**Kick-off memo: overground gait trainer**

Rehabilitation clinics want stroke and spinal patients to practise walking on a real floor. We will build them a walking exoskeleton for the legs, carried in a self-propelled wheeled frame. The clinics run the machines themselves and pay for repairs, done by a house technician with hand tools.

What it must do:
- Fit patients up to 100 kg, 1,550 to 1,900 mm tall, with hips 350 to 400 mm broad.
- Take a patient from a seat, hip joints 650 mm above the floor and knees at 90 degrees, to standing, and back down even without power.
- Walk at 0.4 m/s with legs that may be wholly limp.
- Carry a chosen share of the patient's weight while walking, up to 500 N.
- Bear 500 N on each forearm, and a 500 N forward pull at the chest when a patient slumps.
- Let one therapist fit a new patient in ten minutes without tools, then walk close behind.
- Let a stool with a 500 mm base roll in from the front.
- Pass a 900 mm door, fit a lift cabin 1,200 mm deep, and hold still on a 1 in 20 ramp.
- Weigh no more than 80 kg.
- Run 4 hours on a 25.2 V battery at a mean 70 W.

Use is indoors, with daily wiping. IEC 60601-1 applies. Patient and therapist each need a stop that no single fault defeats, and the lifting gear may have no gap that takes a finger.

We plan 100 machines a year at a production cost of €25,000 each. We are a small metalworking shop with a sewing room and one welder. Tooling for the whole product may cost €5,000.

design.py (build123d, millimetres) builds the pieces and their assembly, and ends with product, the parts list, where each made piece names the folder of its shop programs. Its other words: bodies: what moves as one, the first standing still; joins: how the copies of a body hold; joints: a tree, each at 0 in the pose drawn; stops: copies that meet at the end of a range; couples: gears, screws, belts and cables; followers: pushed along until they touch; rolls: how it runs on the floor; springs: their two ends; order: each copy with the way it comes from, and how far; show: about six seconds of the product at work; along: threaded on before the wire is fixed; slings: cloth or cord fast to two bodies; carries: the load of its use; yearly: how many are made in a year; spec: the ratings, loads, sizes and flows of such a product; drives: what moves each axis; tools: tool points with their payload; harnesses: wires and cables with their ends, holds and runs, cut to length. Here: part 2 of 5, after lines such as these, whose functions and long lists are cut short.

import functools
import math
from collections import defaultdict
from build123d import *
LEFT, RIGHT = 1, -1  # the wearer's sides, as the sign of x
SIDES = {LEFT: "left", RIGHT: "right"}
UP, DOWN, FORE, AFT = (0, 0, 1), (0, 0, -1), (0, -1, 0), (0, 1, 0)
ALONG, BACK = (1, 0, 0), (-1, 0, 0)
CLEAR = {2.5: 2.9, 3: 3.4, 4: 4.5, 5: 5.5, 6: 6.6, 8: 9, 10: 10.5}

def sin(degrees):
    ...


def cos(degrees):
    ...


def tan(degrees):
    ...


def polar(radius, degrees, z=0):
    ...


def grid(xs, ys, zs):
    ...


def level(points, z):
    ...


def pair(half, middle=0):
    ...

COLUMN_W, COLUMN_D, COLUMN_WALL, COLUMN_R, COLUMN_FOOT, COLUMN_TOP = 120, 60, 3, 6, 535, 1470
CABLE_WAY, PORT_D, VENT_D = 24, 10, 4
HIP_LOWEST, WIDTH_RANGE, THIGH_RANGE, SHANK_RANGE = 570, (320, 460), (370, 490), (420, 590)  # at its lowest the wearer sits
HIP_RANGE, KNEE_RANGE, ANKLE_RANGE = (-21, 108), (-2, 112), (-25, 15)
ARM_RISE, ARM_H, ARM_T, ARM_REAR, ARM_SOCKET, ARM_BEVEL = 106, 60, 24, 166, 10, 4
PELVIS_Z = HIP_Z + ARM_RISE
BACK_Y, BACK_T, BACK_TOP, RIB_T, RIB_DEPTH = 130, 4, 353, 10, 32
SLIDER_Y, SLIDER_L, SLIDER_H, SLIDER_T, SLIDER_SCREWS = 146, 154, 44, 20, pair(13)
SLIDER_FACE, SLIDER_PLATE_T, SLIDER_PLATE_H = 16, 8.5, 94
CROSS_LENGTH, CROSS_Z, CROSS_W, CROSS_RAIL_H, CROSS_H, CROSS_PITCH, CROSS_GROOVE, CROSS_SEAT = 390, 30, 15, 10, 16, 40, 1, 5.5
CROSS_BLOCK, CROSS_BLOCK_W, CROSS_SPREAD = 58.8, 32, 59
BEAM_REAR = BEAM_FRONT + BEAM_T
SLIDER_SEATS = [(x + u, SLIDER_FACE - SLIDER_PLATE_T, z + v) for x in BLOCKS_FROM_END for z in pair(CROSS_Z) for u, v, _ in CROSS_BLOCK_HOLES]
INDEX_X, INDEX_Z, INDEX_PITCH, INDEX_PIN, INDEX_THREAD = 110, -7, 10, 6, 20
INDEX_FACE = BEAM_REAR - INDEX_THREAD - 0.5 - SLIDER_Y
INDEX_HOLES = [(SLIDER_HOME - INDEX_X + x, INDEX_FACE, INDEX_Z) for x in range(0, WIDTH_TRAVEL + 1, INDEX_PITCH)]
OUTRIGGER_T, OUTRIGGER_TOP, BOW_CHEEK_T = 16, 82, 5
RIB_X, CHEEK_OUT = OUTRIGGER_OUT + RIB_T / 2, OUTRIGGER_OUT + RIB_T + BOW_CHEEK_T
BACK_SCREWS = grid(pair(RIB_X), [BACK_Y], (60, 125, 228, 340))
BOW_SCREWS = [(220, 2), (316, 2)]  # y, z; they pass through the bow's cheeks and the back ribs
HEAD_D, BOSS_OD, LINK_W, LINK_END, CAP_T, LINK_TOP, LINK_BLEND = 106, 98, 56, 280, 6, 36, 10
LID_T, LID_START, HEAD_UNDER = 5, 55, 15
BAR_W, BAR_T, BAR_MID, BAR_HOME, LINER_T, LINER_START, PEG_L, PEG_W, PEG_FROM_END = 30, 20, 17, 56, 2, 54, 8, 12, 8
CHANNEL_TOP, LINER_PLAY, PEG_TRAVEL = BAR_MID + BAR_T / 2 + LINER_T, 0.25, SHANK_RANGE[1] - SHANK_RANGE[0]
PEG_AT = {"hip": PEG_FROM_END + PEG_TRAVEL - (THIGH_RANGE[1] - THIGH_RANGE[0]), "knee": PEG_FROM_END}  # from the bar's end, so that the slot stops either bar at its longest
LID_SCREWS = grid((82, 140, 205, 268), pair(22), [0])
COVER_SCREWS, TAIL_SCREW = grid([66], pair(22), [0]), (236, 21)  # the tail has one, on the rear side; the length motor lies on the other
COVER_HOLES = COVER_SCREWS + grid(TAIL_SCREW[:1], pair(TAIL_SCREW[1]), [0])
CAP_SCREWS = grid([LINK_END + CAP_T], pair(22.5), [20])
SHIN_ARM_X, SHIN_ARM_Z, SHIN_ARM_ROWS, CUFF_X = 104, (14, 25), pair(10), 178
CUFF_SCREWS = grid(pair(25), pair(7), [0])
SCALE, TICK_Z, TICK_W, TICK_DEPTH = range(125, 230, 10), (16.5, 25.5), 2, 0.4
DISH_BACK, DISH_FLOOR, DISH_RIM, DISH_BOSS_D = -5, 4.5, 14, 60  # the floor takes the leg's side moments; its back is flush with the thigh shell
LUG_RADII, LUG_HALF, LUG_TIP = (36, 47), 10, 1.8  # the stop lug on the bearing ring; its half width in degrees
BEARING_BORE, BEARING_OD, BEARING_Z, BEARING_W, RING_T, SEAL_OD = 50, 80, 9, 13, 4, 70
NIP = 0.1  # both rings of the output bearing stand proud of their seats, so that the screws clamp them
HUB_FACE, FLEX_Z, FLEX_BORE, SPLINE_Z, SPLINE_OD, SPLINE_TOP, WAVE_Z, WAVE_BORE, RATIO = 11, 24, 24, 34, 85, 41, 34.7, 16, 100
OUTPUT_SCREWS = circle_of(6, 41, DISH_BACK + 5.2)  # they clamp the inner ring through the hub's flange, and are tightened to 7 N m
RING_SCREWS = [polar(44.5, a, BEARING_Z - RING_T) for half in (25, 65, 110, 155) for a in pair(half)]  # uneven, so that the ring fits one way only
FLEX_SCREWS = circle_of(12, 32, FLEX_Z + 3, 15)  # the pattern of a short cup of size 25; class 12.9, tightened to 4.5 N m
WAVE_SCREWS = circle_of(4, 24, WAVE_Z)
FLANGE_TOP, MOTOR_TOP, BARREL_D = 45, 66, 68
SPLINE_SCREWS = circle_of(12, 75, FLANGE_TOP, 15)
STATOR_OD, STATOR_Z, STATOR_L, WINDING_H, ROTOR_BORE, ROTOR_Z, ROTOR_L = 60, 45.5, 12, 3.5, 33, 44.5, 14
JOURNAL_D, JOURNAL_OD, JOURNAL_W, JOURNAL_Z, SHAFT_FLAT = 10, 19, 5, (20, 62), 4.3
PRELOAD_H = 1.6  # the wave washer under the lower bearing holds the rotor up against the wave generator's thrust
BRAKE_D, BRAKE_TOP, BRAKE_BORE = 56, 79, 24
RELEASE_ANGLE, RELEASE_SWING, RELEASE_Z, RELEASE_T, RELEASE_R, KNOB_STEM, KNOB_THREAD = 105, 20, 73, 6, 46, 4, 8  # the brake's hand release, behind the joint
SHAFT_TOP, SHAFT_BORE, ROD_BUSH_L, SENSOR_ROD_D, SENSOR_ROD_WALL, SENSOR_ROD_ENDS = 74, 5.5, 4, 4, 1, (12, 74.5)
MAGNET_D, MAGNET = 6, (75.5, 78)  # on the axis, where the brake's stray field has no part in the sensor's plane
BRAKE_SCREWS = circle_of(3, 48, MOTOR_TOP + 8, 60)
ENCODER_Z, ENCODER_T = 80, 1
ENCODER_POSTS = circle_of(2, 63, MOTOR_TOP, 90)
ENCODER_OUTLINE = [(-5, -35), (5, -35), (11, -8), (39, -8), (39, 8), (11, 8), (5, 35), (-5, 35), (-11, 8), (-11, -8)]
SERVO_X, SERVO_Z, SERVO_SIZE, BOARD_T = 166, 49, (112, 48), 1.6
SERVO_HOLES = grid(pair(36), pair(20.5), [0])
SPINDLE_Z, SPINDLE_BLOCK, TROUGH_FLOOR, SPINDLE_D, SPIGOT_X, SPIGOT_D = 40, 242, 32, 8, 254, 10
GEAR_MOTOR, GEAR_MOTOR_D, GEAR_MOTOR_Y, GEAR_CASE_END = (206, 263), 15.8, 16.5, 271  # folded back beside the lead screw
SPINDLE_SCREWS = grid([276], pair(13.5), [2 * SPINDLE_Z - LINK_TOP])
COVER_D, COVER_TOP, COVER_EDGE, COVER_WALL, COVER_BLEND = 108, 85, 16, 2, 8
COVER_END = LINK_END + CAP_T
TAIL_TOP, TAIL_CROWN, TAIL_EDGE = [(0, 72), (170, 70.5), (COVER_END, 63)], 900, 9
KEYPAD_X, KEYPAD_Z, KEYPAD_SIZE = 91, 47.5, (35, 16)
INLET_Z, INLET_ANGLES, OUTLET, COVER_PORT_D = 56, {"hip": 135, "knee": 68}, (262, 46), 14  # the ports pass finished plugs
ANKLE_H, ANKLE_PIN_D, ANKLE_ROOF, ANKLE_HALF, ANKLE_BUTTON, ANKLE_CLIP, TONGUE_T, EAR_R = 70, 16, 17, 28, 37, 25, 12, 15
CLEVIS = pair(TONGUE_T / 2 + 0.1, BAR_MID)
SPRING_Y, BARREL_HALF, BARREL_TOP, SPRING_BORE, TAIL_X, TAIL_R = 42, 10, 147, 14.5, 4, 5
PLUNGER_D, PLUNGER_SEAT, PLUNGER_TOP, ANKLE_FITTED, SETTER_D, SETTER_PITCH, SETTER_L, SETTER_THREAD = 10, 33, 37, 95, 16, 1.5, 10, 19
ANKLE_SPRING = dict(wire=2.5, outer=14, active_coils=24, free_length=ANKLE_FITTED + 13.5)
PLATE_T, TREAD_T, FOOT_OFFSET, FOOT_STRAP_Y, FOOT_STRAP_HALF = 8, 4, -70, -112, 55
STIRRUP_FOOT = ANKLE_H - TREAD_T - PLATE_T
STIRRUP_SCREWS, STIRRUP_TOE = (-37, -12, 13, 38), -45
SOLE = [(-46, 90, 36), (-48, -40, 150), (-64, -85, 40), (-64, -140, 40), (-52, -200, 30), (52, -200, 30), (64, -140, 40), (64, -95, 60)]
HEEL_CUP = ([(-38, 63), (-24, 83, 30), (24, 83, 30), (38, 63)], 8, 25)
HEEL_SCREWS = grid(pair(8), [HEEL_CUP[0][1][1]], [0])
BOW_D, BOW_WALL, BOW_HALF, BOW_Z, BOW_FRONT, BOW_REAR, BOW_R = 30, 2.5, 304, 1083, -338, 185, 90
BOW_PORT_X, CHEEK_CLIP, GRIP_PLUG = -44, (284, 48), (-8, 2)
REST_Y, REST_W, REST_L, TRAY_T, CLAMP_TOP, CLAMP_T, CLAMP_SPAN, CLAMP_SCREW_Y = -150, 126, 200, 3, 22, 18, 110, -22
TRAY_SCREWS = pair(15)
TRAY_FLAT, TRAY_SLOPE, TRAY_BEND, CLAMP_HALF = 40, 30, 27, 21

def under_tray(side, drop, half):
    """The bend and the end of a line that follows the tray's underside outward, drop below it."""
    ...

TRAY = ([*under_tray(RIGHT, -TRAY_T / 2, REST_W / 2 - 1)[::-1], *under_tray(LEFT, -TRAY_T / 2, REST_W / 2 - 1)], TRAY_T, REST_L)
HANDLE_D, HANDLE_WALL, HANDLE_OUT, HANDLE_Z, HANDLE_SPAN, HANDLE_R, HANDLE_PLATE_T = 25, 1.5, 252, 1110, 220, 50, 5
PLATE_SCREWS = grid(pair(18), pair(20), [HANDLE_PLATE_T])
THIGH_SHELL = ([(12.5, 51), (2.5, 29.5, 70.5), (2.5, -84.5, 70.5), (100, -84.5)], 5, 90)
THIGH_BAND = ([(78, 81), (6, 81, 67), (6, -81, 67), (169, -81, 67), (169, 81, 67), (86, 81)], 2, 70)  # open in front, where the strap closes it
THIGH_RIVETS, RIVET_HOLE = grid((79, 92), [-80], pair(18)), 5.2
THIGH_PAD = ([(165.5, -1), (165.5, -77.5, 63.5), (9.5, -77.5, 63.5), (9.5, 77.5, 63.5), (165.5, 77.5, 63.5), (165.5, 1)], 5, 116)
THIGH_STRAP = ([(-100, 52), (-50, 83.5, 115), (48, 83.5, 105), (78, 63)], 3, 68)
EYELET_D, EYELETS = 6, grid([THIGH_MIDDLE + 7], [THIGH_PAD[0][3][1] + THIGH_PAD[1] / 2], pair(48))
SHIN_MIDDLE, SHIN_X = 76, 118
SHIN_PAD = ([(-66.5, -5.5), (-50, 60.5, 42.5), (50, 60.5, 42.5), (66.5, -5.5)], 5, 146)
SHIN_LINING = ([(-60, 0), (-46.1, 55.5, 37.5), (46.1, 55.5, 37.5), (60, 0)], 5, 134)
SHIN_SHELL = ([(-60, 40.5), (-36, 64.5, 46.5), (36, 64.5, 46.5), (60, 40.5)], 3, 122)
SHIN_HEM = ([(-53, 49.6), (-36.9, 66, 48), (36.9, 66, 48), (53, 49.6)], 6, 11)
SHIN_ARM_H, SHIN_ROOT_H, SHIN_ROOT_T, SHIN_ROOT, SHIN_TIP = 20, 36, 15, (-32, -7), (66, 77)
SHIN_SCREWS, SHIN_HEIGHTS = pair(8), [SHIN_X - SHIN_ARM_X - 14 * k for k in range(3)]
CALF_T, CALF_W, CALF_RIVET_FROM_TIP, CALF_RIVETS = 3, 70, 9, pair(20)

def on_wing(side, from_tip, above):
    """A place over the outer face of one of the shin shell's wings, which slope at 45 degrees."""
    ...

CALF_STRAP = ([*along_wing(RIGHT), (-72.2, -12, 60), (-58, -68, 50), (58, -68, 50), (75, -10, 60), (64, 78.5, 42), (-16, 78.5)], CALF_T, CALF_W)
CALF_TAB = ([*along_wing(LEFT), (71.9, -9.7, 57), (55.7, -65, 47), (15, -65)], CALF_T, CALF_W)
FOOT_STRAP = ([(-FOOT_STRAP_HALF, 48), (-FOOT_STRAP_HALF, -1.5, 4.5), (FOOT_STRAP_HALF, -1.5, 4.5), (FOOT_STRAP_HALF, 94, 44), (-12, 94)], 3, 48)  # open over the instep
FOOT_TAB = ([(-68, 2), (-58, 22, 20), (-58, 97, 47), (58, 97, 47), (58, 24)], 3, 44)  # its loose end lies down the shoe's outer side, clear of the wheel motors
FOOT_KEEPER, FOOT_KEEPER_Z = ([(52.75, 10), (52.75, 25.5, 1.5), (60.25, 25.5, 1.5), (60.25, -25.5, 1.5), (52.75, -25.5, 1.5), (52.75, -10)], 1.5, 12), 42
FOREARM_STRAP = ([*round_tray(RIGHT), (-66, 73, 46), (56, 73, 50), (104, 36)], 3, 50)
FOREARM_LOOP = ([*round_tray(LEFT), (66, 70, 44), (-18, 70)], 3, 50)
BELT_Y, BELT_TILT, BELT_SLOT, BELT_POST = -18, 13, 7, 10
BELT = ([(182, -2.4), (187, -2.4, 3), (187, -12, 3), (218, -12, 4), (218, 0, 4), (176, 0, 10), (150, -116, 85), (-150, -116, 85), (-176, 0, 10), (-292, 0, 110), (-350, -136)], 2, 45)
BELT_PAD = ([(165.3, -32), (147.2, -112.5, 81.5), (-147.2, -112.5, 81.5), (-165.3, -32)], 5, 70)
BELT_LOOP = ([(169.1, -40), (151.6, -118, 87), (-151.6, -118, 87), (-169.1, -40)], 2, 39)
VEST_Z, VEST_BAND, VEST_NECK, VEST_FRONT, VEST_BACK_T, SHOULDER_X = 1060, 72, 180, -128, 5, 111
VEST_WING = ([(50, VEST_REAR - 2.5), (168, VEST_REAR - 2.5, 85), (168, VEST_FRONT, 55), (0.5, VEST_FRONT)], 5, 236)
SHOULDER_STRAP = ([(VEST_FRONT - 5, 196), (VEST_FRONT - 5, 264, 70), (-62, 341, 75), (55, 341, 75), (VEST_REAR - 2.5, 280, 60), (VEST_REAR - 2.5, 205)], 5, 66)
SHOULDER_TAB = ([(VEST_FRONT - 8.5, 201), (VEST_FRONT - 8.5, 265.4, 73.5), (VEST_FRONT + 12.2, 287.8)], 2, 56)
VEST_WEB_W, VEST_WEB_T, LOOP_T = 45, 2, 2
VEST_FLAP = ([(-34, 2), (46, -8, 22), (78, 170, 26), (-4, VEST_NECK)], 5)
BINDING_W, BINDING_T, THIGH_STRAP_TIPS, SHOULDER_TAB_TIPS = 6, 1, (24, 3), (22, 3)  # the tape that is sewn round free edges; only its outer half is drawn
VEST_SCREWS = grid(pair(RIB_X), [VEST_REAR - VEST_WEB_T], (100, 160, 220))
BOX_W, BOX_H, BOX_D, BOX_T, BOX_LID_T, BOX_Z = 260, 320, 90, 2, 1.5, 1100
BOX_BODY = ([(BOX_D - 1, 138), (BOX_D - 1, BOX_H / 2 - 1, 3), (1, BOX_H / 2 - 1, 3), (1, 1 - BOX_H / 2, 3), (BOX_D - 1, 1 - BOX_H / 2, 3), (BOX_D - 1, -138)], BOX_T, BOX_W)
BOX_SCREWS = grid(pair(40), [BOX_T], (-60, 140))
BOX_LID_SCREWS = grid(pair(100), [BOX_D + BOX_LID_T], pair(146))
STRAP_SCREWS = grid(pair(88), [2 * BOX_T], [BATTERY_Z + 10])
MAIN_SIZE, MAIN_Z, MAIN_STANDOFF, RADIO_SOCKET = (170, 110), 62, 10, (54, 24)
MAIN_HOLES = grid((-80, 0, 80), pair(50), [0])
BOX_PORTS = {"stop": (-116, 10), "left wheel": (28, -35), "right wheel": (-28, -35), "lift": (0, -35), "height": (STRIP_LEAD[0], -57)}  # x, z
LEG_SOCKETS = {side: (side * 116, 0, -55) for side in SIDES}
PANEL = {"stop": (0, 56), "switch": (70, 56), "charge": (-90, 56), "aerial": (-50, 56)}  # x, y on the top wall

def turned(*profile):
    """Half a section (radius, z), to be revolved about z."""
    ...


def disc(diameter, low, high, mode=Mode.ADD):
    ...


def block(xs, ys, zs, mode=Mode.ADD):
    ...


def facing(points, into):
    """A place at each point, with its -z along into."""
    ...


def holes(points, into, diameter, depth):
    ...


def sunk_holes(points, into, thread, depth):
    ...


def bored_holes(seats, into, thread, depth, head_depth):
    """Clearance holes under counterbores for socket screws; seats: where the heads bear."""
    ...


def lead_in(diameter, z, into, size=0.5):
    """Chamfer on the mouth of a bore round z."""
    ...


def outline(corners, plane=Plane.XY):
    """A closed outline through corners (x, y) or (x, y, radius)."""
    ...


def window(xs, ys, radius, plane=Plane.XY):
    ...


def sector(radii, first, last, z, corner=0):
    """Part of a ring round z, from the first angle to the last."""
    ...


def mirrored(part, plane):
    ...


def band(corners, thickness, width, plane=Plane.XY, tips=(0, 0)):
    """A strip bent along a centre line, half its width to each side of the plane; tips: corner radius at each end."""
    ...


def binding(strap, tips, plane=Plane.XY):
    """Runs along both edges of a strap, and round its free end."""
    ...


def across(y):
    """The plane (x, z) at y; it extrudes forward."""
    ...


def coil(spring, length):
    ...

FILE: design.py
@functools.cache
def make_right_width_slider():
    """x runs inward from the end that sits in the hip arm, y rearward; its ledge lies on the lower blocks, and has the index holes."""
    half, top, ledge = SLIDER_H / 2, SLIDER_PLATE_H / 2, CROSS_BLOCK_W / 2 - CROSS_Z
    whole = lambda edge: [(x, -z, *radius) for x, z, *radius in edge] + edge[::-1]
    with BuildPart() as slider:
        extrude(outline(whole([(0, half), (44, half, 10), (58, 12, 10), (112, 12, 10)]), across(SLIDER_T / 2)), SLIDER_T)
        extrude(outline(whole([(ARM_SOCKET + 2, half), (24, half, 10), (57, top, 10), (SLIDER_L, top, 4)]), across(SLIDER_FACE)), SLIDER_PLATE_T)
        block((INDEX_HOLES[0][0] - 8, INDEX_HOLES[-1][0] + 8), (SLIDER_FACE, INDEX_FACE), (ledge, 2 * INDEX_Z - ledge))
        holes(grid([0], [0], SLIDER_SCREWS), ALONG, 8, 24)
        holes(SLIDER_SEATS, AFT, CLEAR[3], SLIDER_PLATE_T)
        holes(INDEX_HOLES, FORE, INDEX_PIN + 0.1, INDEX_PIN + 4)
    return slider.part


def make_left_width_slider():
    return mirrored(make_right_width_slider(), Plane.XZ)


VEST_HOLES = [(x, BACK_Y, z + VEST_Z - PELVIS_Z) for x, _, z in VEST_SCREWS]
RIB_THREADS = [([(0, BACK_Y + BACK_T, z) for x, _, z in points if x > 0], AFT, thread, 14) for points, thread in ((BACK_SCREWS, 4), (VEST_HOLES, 5))]


def make_back_rib():
    """Carries the vest's load from the back plate over the beam to an outrigger."""
    (front, z), (rear, _) = BOW_SCREWS
    face, under = BACK_Y + BACK_T, SLIDER_PLATE_H / 2 + 2
    edge = [(face, under), (BEAM_REAR + 3, under, 5), (BEAM_REAR + 3, z - 14, 10), (rear + 14, z - 14, 10), (rear + 14, z + 12, 10), (face + RIB_DEPTH, 102, 15), (face + RIB_DEPTH, 210, 200), (face + 19, BACK_TOP, 8), (face, BACK_TOP)]
    with BuildPart() as rib:
        extrude(outline(edge, Plane.YZ), RIB_T / 2, both=True)
        extrude(outline([(front + 14, z - 1, 6), (rear + 4, z - 1, 6), (front + 14, z + 45, 6)], Plane.YZ), RIB_T, both=True, mode=Mode.SUBTRACT)
        holes([(RIB_T / 2, y, z) for y, z in BOW_SCREWS], BACK, CLEAR[10], RIB_T)
        for group in RIB_THREADS:
            holes(*group)
    return rib.part


def make_back_plate():
    """Ties the two ribs, and backs the vest and the pad."""
    edge = [(130, -40, 15), (130, 40, 15), (RIB_X + 14, 40, 25), (RIB_X + 14, BACK_TOP, 8)]
    with BuildPart() as plate:
        extrude(outline(edge + [(-x, z, r) for x, z, r in reversed(edge)], across(BACK_Y + BACK_T)), BACK_T)
        for zs in ((80, 190), (215, 325)):
            extrude(window(pair(RIB_X - 18), zs, 20, across(BACK_Y + BACK_T)), BACK_T, mode=Mode.SUBTRACT)
        sunk_holes(BACK_SCREWS, AFT, 4, BACK_T)
        holes(VEST_HOLES, AFT, CLEAR[5], BACK_T)
    return plate.part


def joint_dish(first, last):
    """Cuts the seat of a joint's output into the link above it; the stop lug swings from the first angle to the last."""
    disc(BOSS_OD + 1, DISH_FLOOR, DISH_RIM, Mode.SUBTRACT)
    pilot, top = BEARING_BORE / 2 - 0.02, HUB_FACE - NIP
    revolve(turned((0, DISH_FLOOR), (DISH_BOSS_D / 2, DISH_FLOOR), (DISH_BOSS_D / 2, BEARING_Z - 0.5), (DISH_BOSS_D / 2 - 0.5, BEARING_Z), (pilot, BEARING_Z), (pilot, top - 0.3), (pilot - 0.3, top), (0, top)), Axis.Z)
    bored_holes(OUTPUT_SCREWS, UP, 5, HUB_FACE, 5.2)
    extrude(sector((LUG_RADII[0] - 2.5, BOSS_OD / 2 + 0.5), first - LUG_HALF, last + LUG_HALF, LUG_TIP - 0.3, 2.2), DISH_FLOOR, UP, mode=Mode.SUBTRACT)


ARM_CLIP = (ARM_H / 2 - ARM_RISE, 125, 8)


@functools.cache
def make_left_hip_arm():
    """x runs down from the hip's axis, y rearward, z outward."""
    top, under = pair(ARM_H / 2, -ARM_RISE)
    belt = Location((-ARM_RISE, BELT_Y), BELT_TILT)
    nose = lambda x: BELT_Y - (BELT_POST + BELT[1] / 2) / cos(BELT_TILT) + (x + ARM_RISE) * tan(BELT_TILT)
    with BuildPart() as arm:
        with BuildSketch(Plane.XY.offset(DISH_BACK)) as plate:
            Circle(HEAD_D / 2)
            add(outline([(top, nose(top), 3), (under, nose(under), 30), (0, nose(under)), (0, 32), (under, 32, 10), (under, ARM_REAR), (top, ARM_REAR, 5)]))
            fillet([v for v in plate.vertices() if abs(math.hypot(v.X, v.Y) - HEAD_D / 2) < 0.01 and v.X < 0], 10)
        extrude(amount=ARM_T - DISH_BACK)
        block((top, under - ARM_BEVEL), pair(ARM_REAR), (DISH_BACK, 0), Mode.SUBTRACT)
        extrude(outline([(under - ARM_BEVEL, ARM_T), (under, ARM_T - ARM_BEVEL), (under, DISH_RIM), (HEAD_D, DISH_RIM), (HEAD_D, ARM_T)], across(0)), ARM_REAR, both=True, mode=Mode.SUBTRACT)
        joint_dish(-HIP_RANGE[1], -HIP_RANGE[0])
        with BuildSketch():
            with Locations(belt * Pos(0, (BELT_SLOT - BELT[1]) / 2)):
                SlotCenterToCenter(BELT[2], BELT_SLOT)
        extrude(amount=ARM_T, mode=Mode.SUBTRACT)
        extrude(window(pair(20, -ARM_RISE), (8, 115), 8), 12, mode=Mode.SUBTRACT)
        block(pair(SLIDER_H / 2 + 0.05, -ARM_RISE), pair(SLIDER_T / 2 + 0.05, SLIDER_Y), (0, ARM_SOCKET), Mode.SUBTRACT)
        with BuildSketch():  # reliefs for the slider's corners
            with Locations(*[(-ARM_RISE, y) for y in pair(SLIDER_T / 2 + 0.05 - 3.5, SLIDER_Y)]):
                SlotCenterToCenter(SLIDER_H + 0.1, 7)
        extrude(amount=ARM_SOCKET, mode=Mode.SUBTRACT)
        sunk_holes([(x - ARM_RISE, SLIDER_Y, ARM_T) for x in SLIDER_SCREWS], DOWN, 8, ARM_T)
        holes([ARM_CLIP], BACK, 5, 14)
    return arm.part


def make_right_hip_arm():
    return mirrored(make_left_hip_arm(), Plane.XZ)


# ---- Link and joint, the same at hips and knees


def make_link_housing():
    half, channel = LINK_W / 2, BAR_W / 2 + LINER_T
    with BuildPart() as link:
        with BuildSketch(Plane.XY.offset(HEAD_UNDER)) as plan:
            Circle(HEAD_D / 2)
            Rectangle(LINK_END, LINK_W, align=(Align.MIN, Align.CENTER))
            fillet(plan.vertices().filter_by_position(Axis.X, 1, HEAD_D / 2), LINK_BLEND)
        extrude(amount=LINK_TOP - HEAD_UNDER)
        block((LID_START, LINK_END), pair(half), (LID_T, HEAD_UNDER))
        disc(BOSS_OD, BEARING_Z + NIP, HEAD_UNDER)
        disc(BEARING_OD, BEARING_Z, BEARING_Z + BEARING_W, Mode.SUBTRACT)  # H7 for the crossed roller bearing
        disc(68, BEARING_Z, LINK_TOP, Mode.SUBTRACT)
        disc(SPLINE_OD, SPLINE_Z, LINK_TOP, Mode.SUBTRACT)  # H7 for the circular spline
        lead_in(BEARING_OD, BEARING_Z + NIP, UP)
        lead_in(SPLINE_OD, LINK_TOP, DOWN, 0.3)
        shoulder = LINER_START - LINER_PLAY
        block((shoulder, LINK_END), pair(channel), (0, CHANNEL_TOP), Mode.SUBTRACT)
        with BuildSketch():  # reliefs, so that the liners butt on a square shoulder
            with Locations((shoulder + 3.5, 0)):
                SlotCenterToCenter(2 * channel, 7, rotation=90)
        extrude(amount=CHANNEL_TOP, mode=Mode.SUBTRACT)
        extrude(window((BAR_HOME - 4, LINK_END + 10), pair(8.5), 3.5, Plane.XY.offset(TROUGH_FLOOR)), LINK_TOP, mode=Mode.SUBTRACT)
        extrude(window((GEAR_MOTOR[0] - 0.5, GEAR_CASE_END + 0.5), pair(half - 2.5), 3.5, Plane.XY.offset(TROUGH_FLOOR)), LINK_TOP, mode=Mode.SUBTRACT)  # the length motor lies on either side
        holes([(SPIGOT_X, 0, TROUGH_FLOOR)], DOWN, SPIGOT_D, TROUGH_FLOOR - CHANNEL_TOP)  # H7; it takes the lead screw's thrust
        peg_way = window(pair((PEG_TRAVEL + PEG_L + 1) / 2, BAR_HOME + PEG_FROM_END + PEG_TRAVEL / 2), pair(PEG_W / 2 + 0.5), 3.5)  # its ends stop the bar
        extrude(peg_way, LINK_TOP, mode=Mode.SUBTRACT)
        holes(level(RING_SCREWS, BEARING_Z), UP, 3, 10)
        holes(level(SPLINE_SCREWS, SPLINE_Z), DOWN, 3, SPLINE_Z - BEARING_Z - BEARING_W)
        holes(level(LID_SCREWS, LID_T), UP, 4, 11)
        holes(COVER_HOLES, UP, CLEAR[3], LINK_TOP)
        holes([(SERVO_X + x, y, LINK_TOP) for x, y, _ in SERVO_HOLES], DOWN, 2.5, 10)
        holes(level(SPINDLE_SCREWS, LINK_TOP), DOWN, 3, LINK_TOP - CHANNEL_TOP)
        holes([(LINK_END, y, z) for _, y, z in CAP_SCREWS], BACK, 3, 10)
        for side in SIDES:
            holes(grid([SHIN_ARM_X + x for x in SHIN_ARM_ROWS], [side * half], SHIN_ARM_Z), (0, -side, 0), 5, half - channel)
            with BuildSketch(across(side * half)):  # ticks of the scale
                with Locations(*[(x, sum(TICK_Z) / 2) for x in SCALE]):
                    SlotCenterToCenter(TICK_Z[1] - TICK_Z[0], TICK_W, rotation=90)
            extrude(amount=TICK_DEPTH, both=True, mode=Mode.SUBTRACT)
    return link.part


def make_link_lid():
    with BuildPart() as lid:
        extrude(window((LID_START, LINK_END), pair(LINK_W / 2), 1), LID_T)
        sunk_holes(LID_SCREWS, UP, 4, LID_T)
        sunk_holes(COVER_HOLES, UP, 3, LID_T)
        holes([(CUFF_X + x, y, 0) for x, y, _ in CUFF_SCREWS], UP, 4, LID_T)
    return lid.part


def make_slide_liner():
    """Acetal channel round one edge of the bar; z from the bar's middle."""
    with BuildPart() as liner:
        block((LINER_START, LINK_END), (BAR_W / 2 - 6, BAR_W / 2 + LINER_T), pair(BAR_T / 2 + LINER_T))
        block((LINER_START, LINK_END), (0, (BAR_W + LINER_PLAY) / 2), pair((BAR_T + LINER_PLAY) / 2), Mode.SUBTRACT)
    return liner.part


def make_link_cap():
    with BuildPart() as cap:
        extrude(window(pair(LINK_W / 2 + 1), (0, LINK_TOP), 2, Plane.YZ.offset(LINK_END)), CAP_T)
        extrude(window(pair(BAR_W / 2 + 1), pair(BAR_T / 2 + 1, BAR_MID), 2.2, Plane.YZ.offset(LINK_END)), CAP_T, mode=Mode.SUBTRACT)
        sunk_holes(CAP_SCREWS, BACK, 3, CAP_T)
    return cap.part


def make_bearing_ring():
    """Clamps the output bearing's outer ring and holds the seal; its lug stops the joint at both ends."""
    with BuildPart() as ring:
        disc(BOSS_OD, BEARING_Z - RING_T, BEARING_Z)
        disc(SEAL_OD, BEARING_Z - RING_T, BEARING_Z, Mode.SUBTRACT)
        lead_in(SEAL_OD, BEARING_Z, DOWN)
        sunk_holes(RING_SCREWS, UP, 3, RING_T)
        extrude(sector(LUG_RADII, -LUG_HALF, LUG_HALF, LUG_TIP), BEARING_Z - LUG_TIP, UP)
    return ring.part


def make_output_hub():
    seat, pilot, top, shoulder = BEARING_BORE / 2, FLEX_BORE / 2 - 0.01, FLEX_Z + 2.5, BEARING_Z + BEARING_W
    floor = JOURNAL_Z[0] - PRELOAD_H
    with BuildPart() as hub:
        revolve(turned((1.25, HUB_FACE), (seat - 0.5, HUB_FACE), (seat, HUB_FACE + 0.5), (seat, shoulder), (DISH_BOSS_D / 2, shoulder), (DISH_BOSS_D / 2, FLEX_Z), (pilot, FLEX_Z),
                       (pilot, top - 0.4), (pilot - 0.4, top), (JOURNAL_OD / 2 + 0.4, top), (JOURNAL_OD / 2, top - 0.4), (JOURNAL_OD / 2, floor), (1.25, floor)), Axis.Z)
        disc(SENSOR_ROD_D + 0.1, SENSOR_ROD_ENDS[0], floor, Mode.SUBTRACT)
        holes(level(OUTPUT_SCREWS, HUB_FACE), UP, 5, FLEX_Z - HUB_FACE)
        holes(level(FLEX_SCREWS, HUB_FACE), UP, 4, FLEX_Z - HUB_FACE)
    return hub.part


def make_rotor_shaft():
    low, high = JOURNAL_Z
    journal, pilot, seat = JOURNAL_D / 2, WAVE_BORE / 2 - 0.01, ROTOR_BORE / 2 - 0.02
    with BuildPart() as shaft:
        revolve(turned((SHAFT_BORE / 2, low), (journal - 0.4, low), (journal, low + 0.4), (journal, low + JOURNAL_W), (6, low + JOURNAL_W), (6, 37), (pilot - 0.4, 37), (pilot, 37.4), (pilot, SPLINE_TOP),
                       (18.5, SPLINE_TOP), (18.5, ROTOR_Z), (seat, ROTOR_Z), (seat, 56), (seat - 0.5, 56.5), (6, 56.5), (6, high), (journal, high), (journal, SHAFT_TOP - 0.3), (journal - 0.3, SHAFT_TOP),
                       (SHAFT_BORE / 2, SHAFT_TOP)), Axis.Z)
        block((SHAFT_FLAT, JOURNAL_D), pair(journal), (high + JOURNAL_W + 2, SHAFT_TOP), Mode.SUBTRACT)  # drives the brake's disc
        holes(level(WAVE_SCREWS, SPLINE_TOP), UP, 3, 9)
    return shaft.part


def make_sensor_rod():
    """Brings the output's angle up through the rotor shaft to the encoder board; its glue sets once the shaft's bush has centred it."""
    return ring(SENSOR_ROD_D - 2 * SENSOR_ROD_WALL, SENSOR_ROD_D, *SENSOR_ROD_ENDS)


def make_magnet_cup():
    seat, spigot, bore = SENSOR_ROD_ENDS[1], SENSOR_ROD_D / 2 - SENSOR_ROD_WALL - 0.025, MAGNET_D / 2 + 0.05
    floor, top = MAGNET
    with BuildPart() as cup:
        revolve(turned((0, seat - 4), (spigot - 0.2, seat - 4), (spigot, seat - 3.8), (spigot, seat), (4, seat), (4, top), (bore, top), (bore, floor), (0, floor)), Axis.Z)
    return cup.part


def lead_notch():
    """The phase and Hall leads leave the motor housing here; the silicone that seals round them is left out"""
    return window((24, 44), (-9, 6), 3.5, Plane.XY.offset(STATOR_Z + STATOR_L - 0.5))


def make_motor_housing():
    skirt, seat, roof, lip = LINK_TOP + 1.2, STATOR_OD / 2 + 0.025, JOURNAL_Z[1], JOURNAL_Z[1] + JOURNAL_W
    pilot, race = BRAKE_BORE / 2 - 0.05, JOURNAL_OD / 2 - 0.005  # M7 for bearing 6800
    with BuildPart() as housing:
        revolve(turned((SPLINE_OD / 2 + 0.3, skirt), (46, skirt), (46, FLANGE_TOP), (BARREL_D / 2, FLANGE_TOP), (BARREL_D / 2, MOTOR_TOP), (pilot, MOTOR_TOP), (pilot, lip + 1), (pilot - 0.5, lip + 1.5),
                       (8, lip + 1.5), (8, lip), (race, lip), (race, roof + 0.4), (race + 0.4, roof), (29, roof), (29, STATOR_Z + STATOR_L), (seat, STATOR_Z + STATOR_L),
                       (seat, SPLINE_TOP + 1.5), (seat + 0.5, SPLINE_TOP + 1), (33, SPLINE_TOP + 1), (33, SPLINE_TOP), (SPLINE_OD / 2, SPLINE_TOP), (SPLINE_OD / 2, skirt + 0.3)), Axis.Z)
        extrude(lead_notch(), 10, mode=Mode.SUBTRACT)
        holes(SPLINE_SCREWS, DOWN, CLEAR[3], FLANGE_TOP - SPLINE_TOP)
        holes(level(BRAKE_SCREWS, MOTOR_TOP), DOWN, 2.5, MOTOR_TOP - roof)
        holes(ENCODER_POSTS, DOWN, 2.5, 7.5)
    return housing.part


def cover_body(inset):
    """The cover's round head and its tail, set in from the outer skin."""
    r, half = COVER_D / 2 - inset, LINK_W / 2 - inset
    low = LINK_TOP - 5
    crown = [(x - inset * (x == COVER_END), z - inset) for x, z in TAIL_TOP]
    with BuildPart() as tail:
        extrude(outline([crown[0], (*crown[1], TAIL_CROWN), crown[2], (crown[2][0], low), (0, low)], Plane.XZ), half, both=True)
        fillet([e for e in tail.edges().filter_by(Plane.XZ) if e.center().Z > crown[2][1]], TAIL_EDGE - inset)
        fillet(tail.faces().sort_by(Axis.X)[-1].edges().filter_by_position(Axis.Z, LINK_TOP, COVER_TOP), 5 - inset)
    with BuildPart() as body:
        with Locations((0, 0, low)):
            Cylinder(r, COVER_TOP - inset - low, rotation=(0, 0, 180), align=(Align.CENTER, Align.CENTER, Align.MIN))
        fillet(body.edges().sort_by(Axis.Z)[-1], COVER_EDGE - inset)
        add(tail.part)
        fillet([e for e in body.edges() if 40 < e.position_at(0.5).X < r + 0.1 and e.position_at(0.5).Z > low + 1], COVER_BLEND + inset)
    return body.part


@functools.cache
def make_left_drive_cover():
    half = LINK_W / 2
    with BuildPart() as cover:
        add(cover_body(0))
        add(cover_body(COVER_WALL), mode=Mode.SUBTRACT)
        split(bisect_by=Plane.XY.offset(LINK_TOP))
        for x, y, *_ in (*COVER_SCREWS, TAIL_SCREW):  # bosses for the inserts
            extrude(window(pair(4.5, x), (y - math.copysign(4.5, y), math.copysign(half - 0.5, y)), 1, Plane.XY.offset(LINK_TOP)), 9)
        holes(level(COVER_SCREWS, LINK_TOP), UP, 4, 7.5)
        extrude(window(pair(4.5, TAIL_SCREW[0]), pair(4, TAIL_SCREW[1]), 1, Plane.XY.offset(TROUGH_FLOOR)), LINK_TOP - TROUGH_FLOOR)  # the tail's boss reaches down into the motor's pocket
        holes([(*TAIL_SCREW, TROUGH_FLOOR)], UP, 4, 10)
        with BuildSketch(across(-half)):  # the key pad's recess
            with Locations((KEYPAD_X, KEYPAD_Z)):
                SlotOverall(KEYPAD_SIZE[0] + 0.6, KEYPAD_SIZE[1] + 0.6)
        extrude(amount=-0.6, mode=Mode.SUBTRACT)
        holes([(KEYPAD_X, -half, KEYPAD_Z)], AFT, 9, COVER_WALL)
        holes([(OUTLET[0], half, OUTLET[1])], FORE, COVER_PORT_D, COVER_WALL)
        ends = [(Vector(polar(r, angle)) + polar(KNOB_STEM / 2, angle + turn)) for angle, turn, radii in ((RELEASE_ANGLE, -90, (RELEASE_R, COVER_D)), (RELEASE_ANGLE + RELEASE_SWING, 90, (COVER_D, RELEASE_R))) for r in radii]
        extrude(outline([(end.X, end.Y) for end in ends], Plane.XY.offset(RELEASE_Z)), KNOB_STEM / 2 + 0.5, both=True, mode=Mode.SUBTRACT)  # the release knob's slot
        for angle in INLET_ANGLES.values():
            holes([polar(COVER_D / 2, angle, INLET_Z)], polar(-1, angle), COVER_PORT_D, 2 * COVER_WALL)
    return cover.part


def make_right_drive_cover():
    return mirrored(make_left_drive_cover(), Plane.XZ)


def bare_board(size, mounting, diameter):
    with BuildPart() as board:
        block(pair(size[0] / 2), pair(size[1] / 2), (0, BOARD_T))
        holes(mounting, UP, diameter, BOARD_T)
    return board.part


def make_servo_board():
    return bare_board(SERVO_SIZE, SERVO_HOLES, 2.7)


def make_main_board():
    return bare_board(MAIN_SIZE, MAIN_HOLES, 3.2)


def make_encoder_board():
    with BuildPart() as board:
        extrude(outline(ENCODER_OUTLINE), ENCODER_T)
        holes(level(ENCODER_POSTS, 0), UP, 2.7, ENCODER_T)
    return board.part


def sliding_bar(top, foot, peg):
    """The grooved bar that slides in a link, with the socket for the nut's peg."""
    inner, outer = pair(BAR_T / 2, BAR_MID)
    extrude(outline([(top, -BAR_W / 2, 3), (foot, -BAR_W / 2), (foot, BAR_W / 2), (top, BAR_W / 2, 3)], Plane.XY.offset(inner)), BAR_T)
    extrude(window((top + peg + 12, foot - 15), pair(7.5), 7, Plane.XY.offset(inner)), 14, mode=Mode.SUBTRACT)
    extrude(window(pair(PEG_L / 2, top + peg), pair(PEG_W / 2), 3.5, Plane.XY.offset(outer)), -8, mode=Mode.SUBTRACT)


@functools.cache
def make_left_thigh_bar():
    """x runs down to the knee's axis, y rearward."""
    outer, neck = BAR_MID + BAR_T / 2, COVER_END + 1 - THIGH_RANGE[0]
    with BuildPart() as bar:
        extrude(outline([(neck, -BAR_W / 2), (neck + 6, -BAR_W / 2, 40), (-45, -22), (-45, 22), (neck + 6, BAR_W / 2, 40), (neck, BAR_W / 2)], Plane.XY.offset(DISH_BACK)), outer - DISH_BACK)
        disc(HEAD_D, DISH_BACK, outer)
        fillet([e for e in bar.edges().filter_by(Axis.Z) if -HEAD_D / 2 < e.center().X < 0], 7)
        block((-HEAD_D / 2 - 2, HEAD_D), pair(HEAD_D), (DISH_RIM, outer), Mode.SUBTRACT)
        sliding_bar(BAR_HOME - THIGH_RANGE[0], neck, PEG_AT["hip"])
        joint_dish(*KNEE_RANGE)
    return bar.part


def make_right_thigh_bar():
    return mirrored(make_left_thigh_bar(), Plane.XZ)


BARREL_MOUTH = [(-BARREL_TOP, SPRING_Y, BAR_MID)]
DRILL_POINT = 90 - 118 / 2  # slope of a drilled floor


@functools.cache
def make_left_shank_bar():
    """x runs down to the ankle's axis, y rearward; the spring's barrel passes behind the link."""
    inner, outer = pair(BAR_T / 2, BAR_MID)
    near, far = pair(BARREL_HALF, SPRING_Y)
    barrel = [(-62, BAR_W / 2), (-52, BAR_W / 2, 8), (-52, near, 8), (-BARREL_TOP, near), (-BARREL_TOP, far), (-ANKLE_ROOF, far)]
    ears = [(-ANKLE_ROOF, EAR_R, 3.5), (EAR_R, EAR_R, EAR_R - 0.5), (EAR_R, -EAR_R, EAR_R - 0.5), (-ANKLE_ROOF, -EAR_R, 3.5)]
    front = [(-ANKLE_ROOF, -ANKLE_HALF), (-45, -ANKLE_HALF, 5), (-58, -BAR_W / 2, 7), (-62, -BAR_W / 2)]
    with BuildPart() as bar:
        extrude(outline(barrel + ears + front, Plane.XY.offset(inner)), BAR_T, UP)
        sliding_bar(BAR_HOME + ANKLE_H - SHANK_RANGE[0], -62, PEG_AT["knee"])
        block((-ANKLE_ROOF, ANKLE_ROOF), pair(ANKLE_HALF), CLEVIS, Mode.SUBTRACT)
        holes([(0, 0, outer)], DOWN, ANKLE_PIN_D, BAR_T)
        for diameter, depth in ((SETTER_D, SETTER_THREAD), (SPRING_BORE, BARREL_TOP - PLUNGER_SEAT), (PLUNGER_D, BARREL_TOP)):
            holes(BARREL_MOUTH, ALONG, diameter, depth)
        with Locations(*facing([(-PLUNGER_SEAT, SPRING_Y, BAR_MID)], BACK)):
            Cone(SPRING_BORE / 2, 0, SPRING_BORE / 2 * tan(DRILL_POINT), align=(Align.CENTER, Align.CENTER, Align.MIN), mode=Mode.SUBTRACT)
        holes([(-ANKLE_BUTTON, -ANKLE_HALF, BAR_MID)], AFT, 4, 10)
        holes([(-ANKLE_CLIP, far, BAR_MID)], FORE, 4, BARREL_HALF)
    return bar.part


def make_right_shank_bar():
    return mirrored(make_left_shank_bar(), Plane.XZ)


# ---- Ankle and foot


def make_stirrup():
    """x runs down from the ankle's axis, y rearward; its two slopes lie flat on the clevis's roof at the ends of the range, and its tail meets the plunger."""
    down, up = ANKLE_RANGE
    front, rear = (Vector(-ANKLE_ROOF, y).rotate(Axis.Z, swing) for y, swing in ((-24, up), (28, down)))
    ridge = polar(-ANKLE_ROOF / cos((up - down) / 2), (up + down) / 2)
    heel = SPRING_Y + TAIL_R
    toe = [(STIRRUP_FOOT, STIRRUP_TOE), (STIRRUP_FOOT - 20, STIRRUP_TOE, 3)]
    edge = [*toe, (toe[1][0], front.Y, 10), (front.X, front.Y), (*ridge[:2], 30), (rear.X, rear.Y), (TAIL_X, rear.Y, 3.5), (TAIL_X, heel, TAIL_R), (STIRRUP_FOOT, heel)]
    with BuildPart() as stirrup:
        extrude(outline(edge), TONGUE_T / 2, both=True)
        extrude(outline([*toe, (toe[1][0], heel), edge[-1]]), 11, both=True)
        disc(ANKLE_PIN_D + 2, *pair(TONGUE_T / 2), Mode.SUBTRACT)  # H7 for the bush
        holes(grid([STIRRUP_FOOT], STIRRUP_SCREWS, [0]), BACK, 5, 17)
    return stirrup.part


ANKLE_PIN_END, ANKLE_WASHER_T = BAR_T / 2 + 0.1, 1.5


def make_ankle_pin():
    r, half = ANKLE_PIN_D / 2 - 0.02, BAR_T / 2
    with BuildPart() as pin:
        revolve(turned((3, -half - 1.5), (9.5, -half - 1.5), (10, -half - 1), (10, -half), (r, -half), (r, ANKLE_PIN_END - 0.5), (r - 0.5, ANKLE_PIN_END), (3, ANKLE_PIN_END)), Axis.Z)
    return pin.part


PLUNGER_TRAVEL = (TAIL_X + TAIL_R) * (1 - cos(ANKLE_RANGE[0])) - SPRING_Y * sin(ANKLE_RANGE[0])


def make_ankle_plunger():
    """z runs up from the ankle's axis; its head seats in the barrel when the foot is level."""
    stem, head = PLUNGER_D / 2 - 0.04, SPRING_BORE / 2 - 0.15
    seat = lambda r: PLUNGER_SEAT - (SPRING_BORE / 2 - r) * tan(DRILL_POINT)
    with BuildPart() as plunger:
        revolve(turned((0, -TAIL_X), (stem - 0.5, -TAIL_X), (stem, 0.5 - TAIL_X), (stem, seat(stem)), (head, seat(head)), (head, PLUNGER_TOP), (0, PLUNGER_TOP)), Axis.Z)
    return plunger.part


def make_ankle_spring():
    return coil(ANKLE_SPRING, ANKLE_FITTED)


STIRRUP_X = -FOOT_OFFSET
FOOT_OUTLINE = [*SOLE, (STIRRUP_X + 12, STIRRUP_TOE - 3, 20), (STIRRUP_X + 12, 50, 5), (46, 62, 12), (46, 90, 16)]


@functools.cache
def make_left_footplate():
    """x runs outward from the shoe's middle, y rearward from the ankle."""
    with BuildPart() as plate:
        extrude(outline(FOOT_OUTLINE), PLATE_T)
        with BuildSketch():
            with Locations(*[(x, FOOT_STRAP_Y) for x in pair(FOOT_STRAP_HALF - 1)]):
                SlotCenterToCenter(FOOT_STRAP[2], 2 * FOOT_STRAP[1], rotation=90)
        extrude(amount=PLATE_T, mode=Mode.SUBTRACT)
        sunk_holes(grid([STIRRUP_X], STIRRUP_SCREWS, [0]), UP, 5, PLATE_T)
        sunk_holes(HEEL_SCREWS, UP, 4, PLATE_T)
        for x in (-27, 0, 27):  # windows under the insole's toe
            extrude(window(pair(10, x), (-184, -128), 8), PLATE_T, mode=Mode.SUBTRACT)
    return plate.part


def make_right_footplate():
    return mirrored(make_left_footplate(), Plane.YZ)


def make_tread():
    with BuildPart() as tread:
        extrude(outline(FOOT_OUTLINE), TREAD_T / 2, both=True)
        extrude(window(pair(FOOT_STRAP_HALF + 2), pair(FOOT_STRAP[2] / 2 + 2, FOOT_STRAP_Y), 2), TREAD_T, both=True, mode=Mode.SUBTRACT)  # the strap crosses here
    return tread.part


def make_heel_cup():
    with BuildPart() as cup:
        add(band(*HEEL_CUP, Plane.XY.offset(HEEL_CUP[2] / 2)))
        holes(HEEL_SCREWS, UP, 4, 14)
    return cup.part


def make_foot_strap():
    return band(*FOOT_STRAP, Plane.XZ)


def make_foot_strap_tab():
    return band(*FOOT_TAB, Plane.XZ, tips=(6, 20))


def make_foot_strap_keeper():
    """Goes round the strap, and holds the tab's loose end down on it."""
    return band(*FOOT_KEEPER, Plane.XY.offset(FOOT_KEEPER_Z))


# ---- Cuffs; x runs from the link toward the wearer's middle, y forward


def make_thigh_shell():
    with BuildPart() as shell:
        add(band(*THIGH_SHELL, tips=(6, 20)))
        sunk_holes([(THIGH_SHELL[1], y, x) for x, y, _ in CUFF_SCREWS], BACK, 4, THIGH_SHELL[1])
        holes(THIGH_RIVETS, FORE, RIVET_HOLE, THIGH_BAND[1] + THIGH_SHELL[1])
    return shell.part


def make_thigh_band():
    """Webbing round the thigh, riveted to the shell."""
    with BuildPart() as webbing:
        add(band(*THIGH_BAND, tips=(5, 5)))
        holes(THIGH_RIVETS, FORE, RIVET_HOLE, THIGH_BAND[1])
    return webbing.part

def make_thigh_pad():
    with BuildPart() as pad:
        add(band(*THIGH_PAD, tips=(10, 10)))
        holes(EYELETS, FORE, EYELET_D, THIGH_PAD[1])
    return pad.part


def make_thigh_strap():
    return band(*THIGH_STRAP, tips=THIGH_STRAP_TIPS)


def make_thigh_strap_binding():
    return binding(THIGH_STRAP, THIGH_STRAP_TIPS)


SHIN_ROOT_SCREWS = grid([-z for z in SHIN_ARM_Z], [LINK_W / 2 + SHIN_ROOT_T], SHIN_ARM_ROWS)
SHIN_TIP_SCREWS = [(SHIN_MIDDLE + x, SHIN_TIP[0], 0) for x in SHIN_SCREWS]


def make_shin_arm():
    seat, face, (rear, front), end = LINK_W / 2, LINK_W / 2 + SHIN_ROOT_T, SHIN_TIP, SHIN_MIDDLE + 16
    edge = [(SHIN_ROOT[0], seat), (1, seat, 14), (25, rear, 20), (end, rear), (end, front), (15, front, 30), (-4, face, 4.5), (SHIN_ROOT[0], face)]
    with BuildPart() as arm:
        extrude(outline(edge), SHIN_ARM_H / 2, both=True)
        block(SHIN_ROOT, (seat, face), pair(SHIN_ROOT_H / 2))
        block(pair(end - SHIN_MIDDLE, SHIN_MIDDLE), SHIN_TIP, pair(SHIN_ROOT_H / 2))  # the pad that backs the shell
        holes(SHIN_ROOT_SCREWS, FORE, CLEAR[5], SHIN_ROOT_T)
        holes(SHIN_TIP_SCREWS, AFT, 4, front - rear)
    return arm.part


SHIN_SHELL_INSIDE = SHIN_SHELL[0][1][1] - SHIN_SHELL[1] / 2


def wing_rivets(side, above, middle=0):
    """Their places, and the way in."""
    return [(*on_wing(side, CALF_RIVET_FROM_TIP, above), middle + z) for z in CALF_RIVETS], polar(-1, 90 - 45 * side)


def make_shin_shell():
    with BuildPart() as shell:
        add(band(*SHIN_SHELL, tips=(13, 13)))
        sunk_holes(grid(SHIN_SCREWS, [SHIN_SHELL_INSIDE], SHIN_HEIGHTS), AFT, 4, SHIN_SHELL[1])  # three heights
        for side in SIDES:
            holes(*wing_rivets(side, 0, SHIN_HEIGHTS[0]), RIVET_HOLE, SHIN_SHELL[1])
    return shell.part


def make_shin_pad():
    return band(*SHIN_PAD, tips=(32, 32))


def make_shin_hem():
    return band(*SHIN_HEM)


def make_shin_lining():
    return band(*SHIN_LINING, tips=(26, 26))


def calf_webbing(spec, side, tip):
    with BuildPart() as webbing:
        add(band(*spec, tips=(0, tip)))
        holes(*wing_rivets(side, CALF_T), RIVET_HOLE, CALF_T)
    return webbing.part


def make_calf_strap():
    """Riveted to the shell's outer wing; it goes round the calf, and its loop face closes on the tab."""
    return calf_webbing(CALF_STRAP, RIGHT, 24)


def make_calf_tab():
    """Hook webbing, riveted to the shell's inner wing; the strap lies on 90 cm2 of it, and pulls along it"""
    return calf_webbing(CALF_TAB, LEFT, 4)


# ---- Belt and vest


def make_waist_belt():
    return band(*BELT)


def make_belt_pad():
    return band(*BELT_PAD, tips=(30, 30))


def make_belt_loop_strip():
    return band(*BELT_LOOP)


def flat_panel(corners, thickness):
    with BuildPart() as panel:
        extrude(outline(corners, Plane.XZ), thickness)
    return panel.part


def make_back_pad():
    return flat_panel([(-135, -60, 30), (135, -60, 30), (135, 60, 30), (-135, 60, 30)], 10)


def make_vest_back():
    edge = [(85, 0, 15), (85, 90, 40), (146, 170, 40), (146, 255, 10), (75, 255, 10), (45, 245, 40)]
    with BuildPart() as back:
        add(flat_panel(edge + [(-x, z, r) for x, z, r in reversed(edge)], VEST_BACK_T))
        holes([(x, 0, z) for x, _, z in VEST_SCREWS], FORE, 8, VEST_BACK_T)
    return back.part


def make_vest_webbing():
    """Spreads the screws' hold over the vest's back."""
    heights = [z for x, _, z in VEST_SCREWS if x > 0]
    with BuildPart() as webbing:
        extrude(window(pair(VEST_WEB_W / 2), (heights[0] - 24, heights[-1] + 24), 2, Plane.XZ), VEST_WEB_T)
        holes(grid([0], [0], heights), FORE, 8, VEST_WEB_T)
    return webbing.part


@functools.cache
def make_left_vest_wing():
    corners, _, height = VEST_WING
    x, y, r = corners[2]
    inside = SHOULDER_X - SHOULDER_STRAP[2] / 2
    armhole = Plane((x - r, y + r, 0), x_dir=polar(1, 38), z_dir=polar(1, 38 - 90))
    with BuildPart() as wing:
        add(band(*VEST_WING, Plane.XY.offset(height / 2)))
        extrude(window((-2.5, 2 * r), (VEST_BAND, 2 * height), 18, armhole), 2 * r, mode=Mode.SUBTRACT)
        block((0, 2 * x), (y + r - 5, BACK_Y), (VEST_BAND, height), Mode.SUBTRACT)
        extrude(outline([(-inside, VEST_NECK), (30, VEST_NECK, 150), (inside, VEST_NECK + 12, 22), (inside, 2 * height), (-inside, 2 * height)], across(y)), 10, both=True, mode=Mode.SUBTRACT)
    return wing.part


def make_right_vest_wing():
    return mirrored(make_left_vest_wing(), Plane.YZ)


def make_vest_flap():
    """Sewn on over the right loop panel; its hooks close the vest on the left one."""
    return flat_panel(*VEST_FLAP)


def make_vest_flap_binding():
    with BuildPart() as tape:
        with BuildSketch(Plane.XZ):
            add(outline(VEST_FLAP[0]))
            offset(amount=-BINDING_W, mode=Mode.SUBTRACT)
        extrude(amount=BINDING_T)
    return tape.part


def make_vest_loop_panel():
    return flat_panel([(-110, 62, 5), (-1, 62), (-1, VEST_NECK - 1), (-40, VEST_NECK, 100), (-94, VEST_NECK + 10, 8)], LOOP_T)


def make_shoulder_strap():
    return band(*SHOULDER_STRAP, Plane.YZ, tips=(26, 8))


def make_shoulder_tab():
    return band(*SHOULDER_TAB, Plane.YZ, tips=SHOULDER_TAB_TIPS)


def make_shoulder_tab_binding():
    return binding(SHOULDER_TAB, SHOULDER_TAB_TIPS, Plane.YZ)


# ---- Armrests and handles


def bent_tube(diameter, wall, reach, span, radius):
    """A U of tube whose legs start on x = 0 and run along +x."""
    with BuildPart() as part:
        with BuildLine() as path:
            FilletPolyline((0, -span / 2), (reach, -span / 2), (reach, span / 2), (0, span / 2), radius=radius)
        with BuildSketch(Plane((0, -span / 2, 0), z_dir=ALONG)):
            Circle(diameter / 2)
            Circle(diameter / 2 - wall, mode=Mode.SUBTRACT)
        sweep(path=path.line)
    return part.part


BOW = (BOW_D, BOW_WALL, BOW_REAR - BOW_FRONT, 2 * BOW_HALF, BOW_R)
BOW_PORT = [(BOW[2] + BOW_D / 2, -BOW_PORT_X, 0)]
HANDLE = (HANDLE_D, HANDLE_WALL, HANDLE_OUT - COLUMN_W / 2 - HANDLE_PLATE_T, HANDLE_SPAN, HANDLE_R)


def make_armrest_bow():
    with BuildPart() as bow:
        add(bent_tube(*BOW))
        holes(BOW_PORT, BACK, PORT_D, BOW_D / 2)  # for the leads of the stop buttons
    return bow.part


def make_bow_cheek():
    """Rings the bow and is welded all round; x runs rearward, y up from the middle of the hip arms."""
    top, (front, z), (rear, _) = BOW_Z - PELVIS_Z, *BOW_SCREWS
    edge = [(front - 14, z + 42, 20), (front - 14, z - 14, 10), (rear + 14, z - 14, 10), (rear + 14, z + 16, 14), (BOW_REAR + 14, top + 25, 24), (BOW_REAR - 25, top + 25, 24), (BOW_REAR - 25, top - 12, 24)]
    with BuildPart() as cheek:
        extrude(outline(edge), BOW_CHEEK_T)
        extrude(outline([(front + 16, z, 7), (rear + 2, z, 7), (front - 6, top - 18, 7)]), BOW_CHEEK_T, mode=Mode.SUBTRACT)
        holes([(BOW_REAR, top + 0.5, 0)], UP, BOW_D + 1, BOW_CHEEK_T)  # passes over the bends; the tube lies in its bottom
        holes([(y, z, 0) for y, z in BOW_SCREWS], UP, CLEAR[10], BOW_CHEEK_T)
        holes([(*CHEEK_CLIP, 0)], UP, 4, BOW_CHEEK_T)
    return cheek.part


def make_grip_plug():
    """Closes an end of the bow, and takes the M16 x 1 thread of a stop button."""
    (low, high), r = GRIP_PLUG, BOW_D / 2 - BOW_WALL - 0.15
    with BuildPart() as plug:
        revolve(turned((8, low), (r - 0.5, low), (r, low + 0.5), (r, 0), (BOW_D / 2, 0), (BOW_D / 2, high), (8, high)), Axis.Z)
    return plug.part


def make_rest_clamp():
    """Slit collar for the 30 mm armrest tube; y points up."""
    edge = [(14, -30, 3), (14, -15, 7), (CLAMP_HALF, -8, 10), (CLAMP_HALF, CLAMP_TOP, 1)]
    with BuildPart() as clamp:
        extrude(outline(edge + [(-x, y, r) for x, y, r in reversed(edge)]), CLAMP_T / 2, both=True)
        holes([(0, -0.15, CLAMP_T / 2)], DOWN, BOW_D + 0.3, CLAMP_T)  # slides over the coated tube, and lies on it
        block(pair(2.5), (-30, 0), pair(CLAMP_T / 2), Mode.SUBTRACT)
        holes([(0, CLAMP_SCREW_Y, 0)], ALONG, CLEAR[5], 14)
        holes([(0, CLAMP_SCREW_Y, 0)], BACK, 5, 14)
        holes(grid(TRAY_SCREWS, [CLAMP_TOP], [0]), FORE, 4, 10)
    return clamp.part


def make_forearm_tray():
    with BuildPart() as tray:
        add(band(*TRAY, Plane.XZ, tips=(16, 16)))
        sunk_holes(grid(TRAY_SCREWS, pair(CLAMP_SPAN / 2), [TRAY_T]), DOWN, 4, TRAY_T)
    return tray.part


def make_forearm_pad():
    """A trough of self-skinned foam."""
    half, length = REST_W / 2 - 2, REST_L / 2 - 2
    (bend, _, radius), (_, rim) = under_tray(LEFT, -TRAY_T, half)
    edge = [(bend, 0, radius), (half, rim - TRAY_T, 14), (half - 2, 51, 14), (30, 44, 14), (17, 23, 16)]
    with BuildPart() as pad:
        extrude(outline(edge + [(-x, *rest) for x, *rest in reversed(edge)], Plane.XZ), length, both=True)
        fillet([e for e in pad.edges() if abs(e.center().Y) > length - 1], 10)
    return pad.part


def make_forearm_strap():
    return band(*FOREARM_STRAP, Plane.XZ, tips=(0, 22))


def make_forearm_loop():
    return band(*FOREARM_LOOP, Plane.XZ, tips=(0, 15))


def make_handle():
    return bent_tube(*HANDLE)


HANDLE_HOLES = PLATE_SCREWS + [(0, 0, HANDLE_PLATE_T)]  # the last vents the tube


def make_handle_plate():
    with BuildPart() as plate:
        extrude(window(pair(24), pair(26), 6), HANDLE_PLATE_T)
        holes(HANDLE_HOLES, DOWN, CLEAR[4], HANDLE_PLATE_T)
    return plate.part


# ---- Control box


def make_control_box():
    with BuildPart() as box:
        add(band(*BOX_BODY, Plane.YZ))
        holes(BOX_SCREWS, FORE, CLEAR[4], BOX_T)
        holes([(x, 0, z) for x, z in BOX_PORTS.values()], AFT, PORT_D, BOX_T)
        holes(LEG_SOCKETS.values(), AFT, 16.2, BOX_T)  # M16 x 1.5 tails of the leg sockets
        holes([(x, 0, MAIN_Z + z) for x, z, _ in MAIN_HOLES], AFT, 4.2, BOX_T)
        holes([(x, 0, z) for x, _, z in STRAP_SCREWS] + [(x, BOX_D - BOX_T, z) for x, _, z in BOX_LID_SCREWS], AFT, 5.4, BOX_T)
        holes([(*PANEL["stop"], BOX_H / 2)], DOWN, 16.2, BOX_T)  # 16 mm stop button
        holes([(*PANEL["charge"], BOX_H / 2)], DOWN, 12.2, BOX_T)  # M12 barrel socket
        holes([(*PANEL["aerial"], BOX_H / 2)], DOWN, 6.5, BOX_T)  # SMA bulkhead
        block(pair(9.6, PANEL["switch"][0]), pair(6.45, PANEL["switch"][1]), (BOX_H / 2 - BOX_T, BOX_H / 2), Mode.SUBTRACT)  # rocker switch
    return box.part
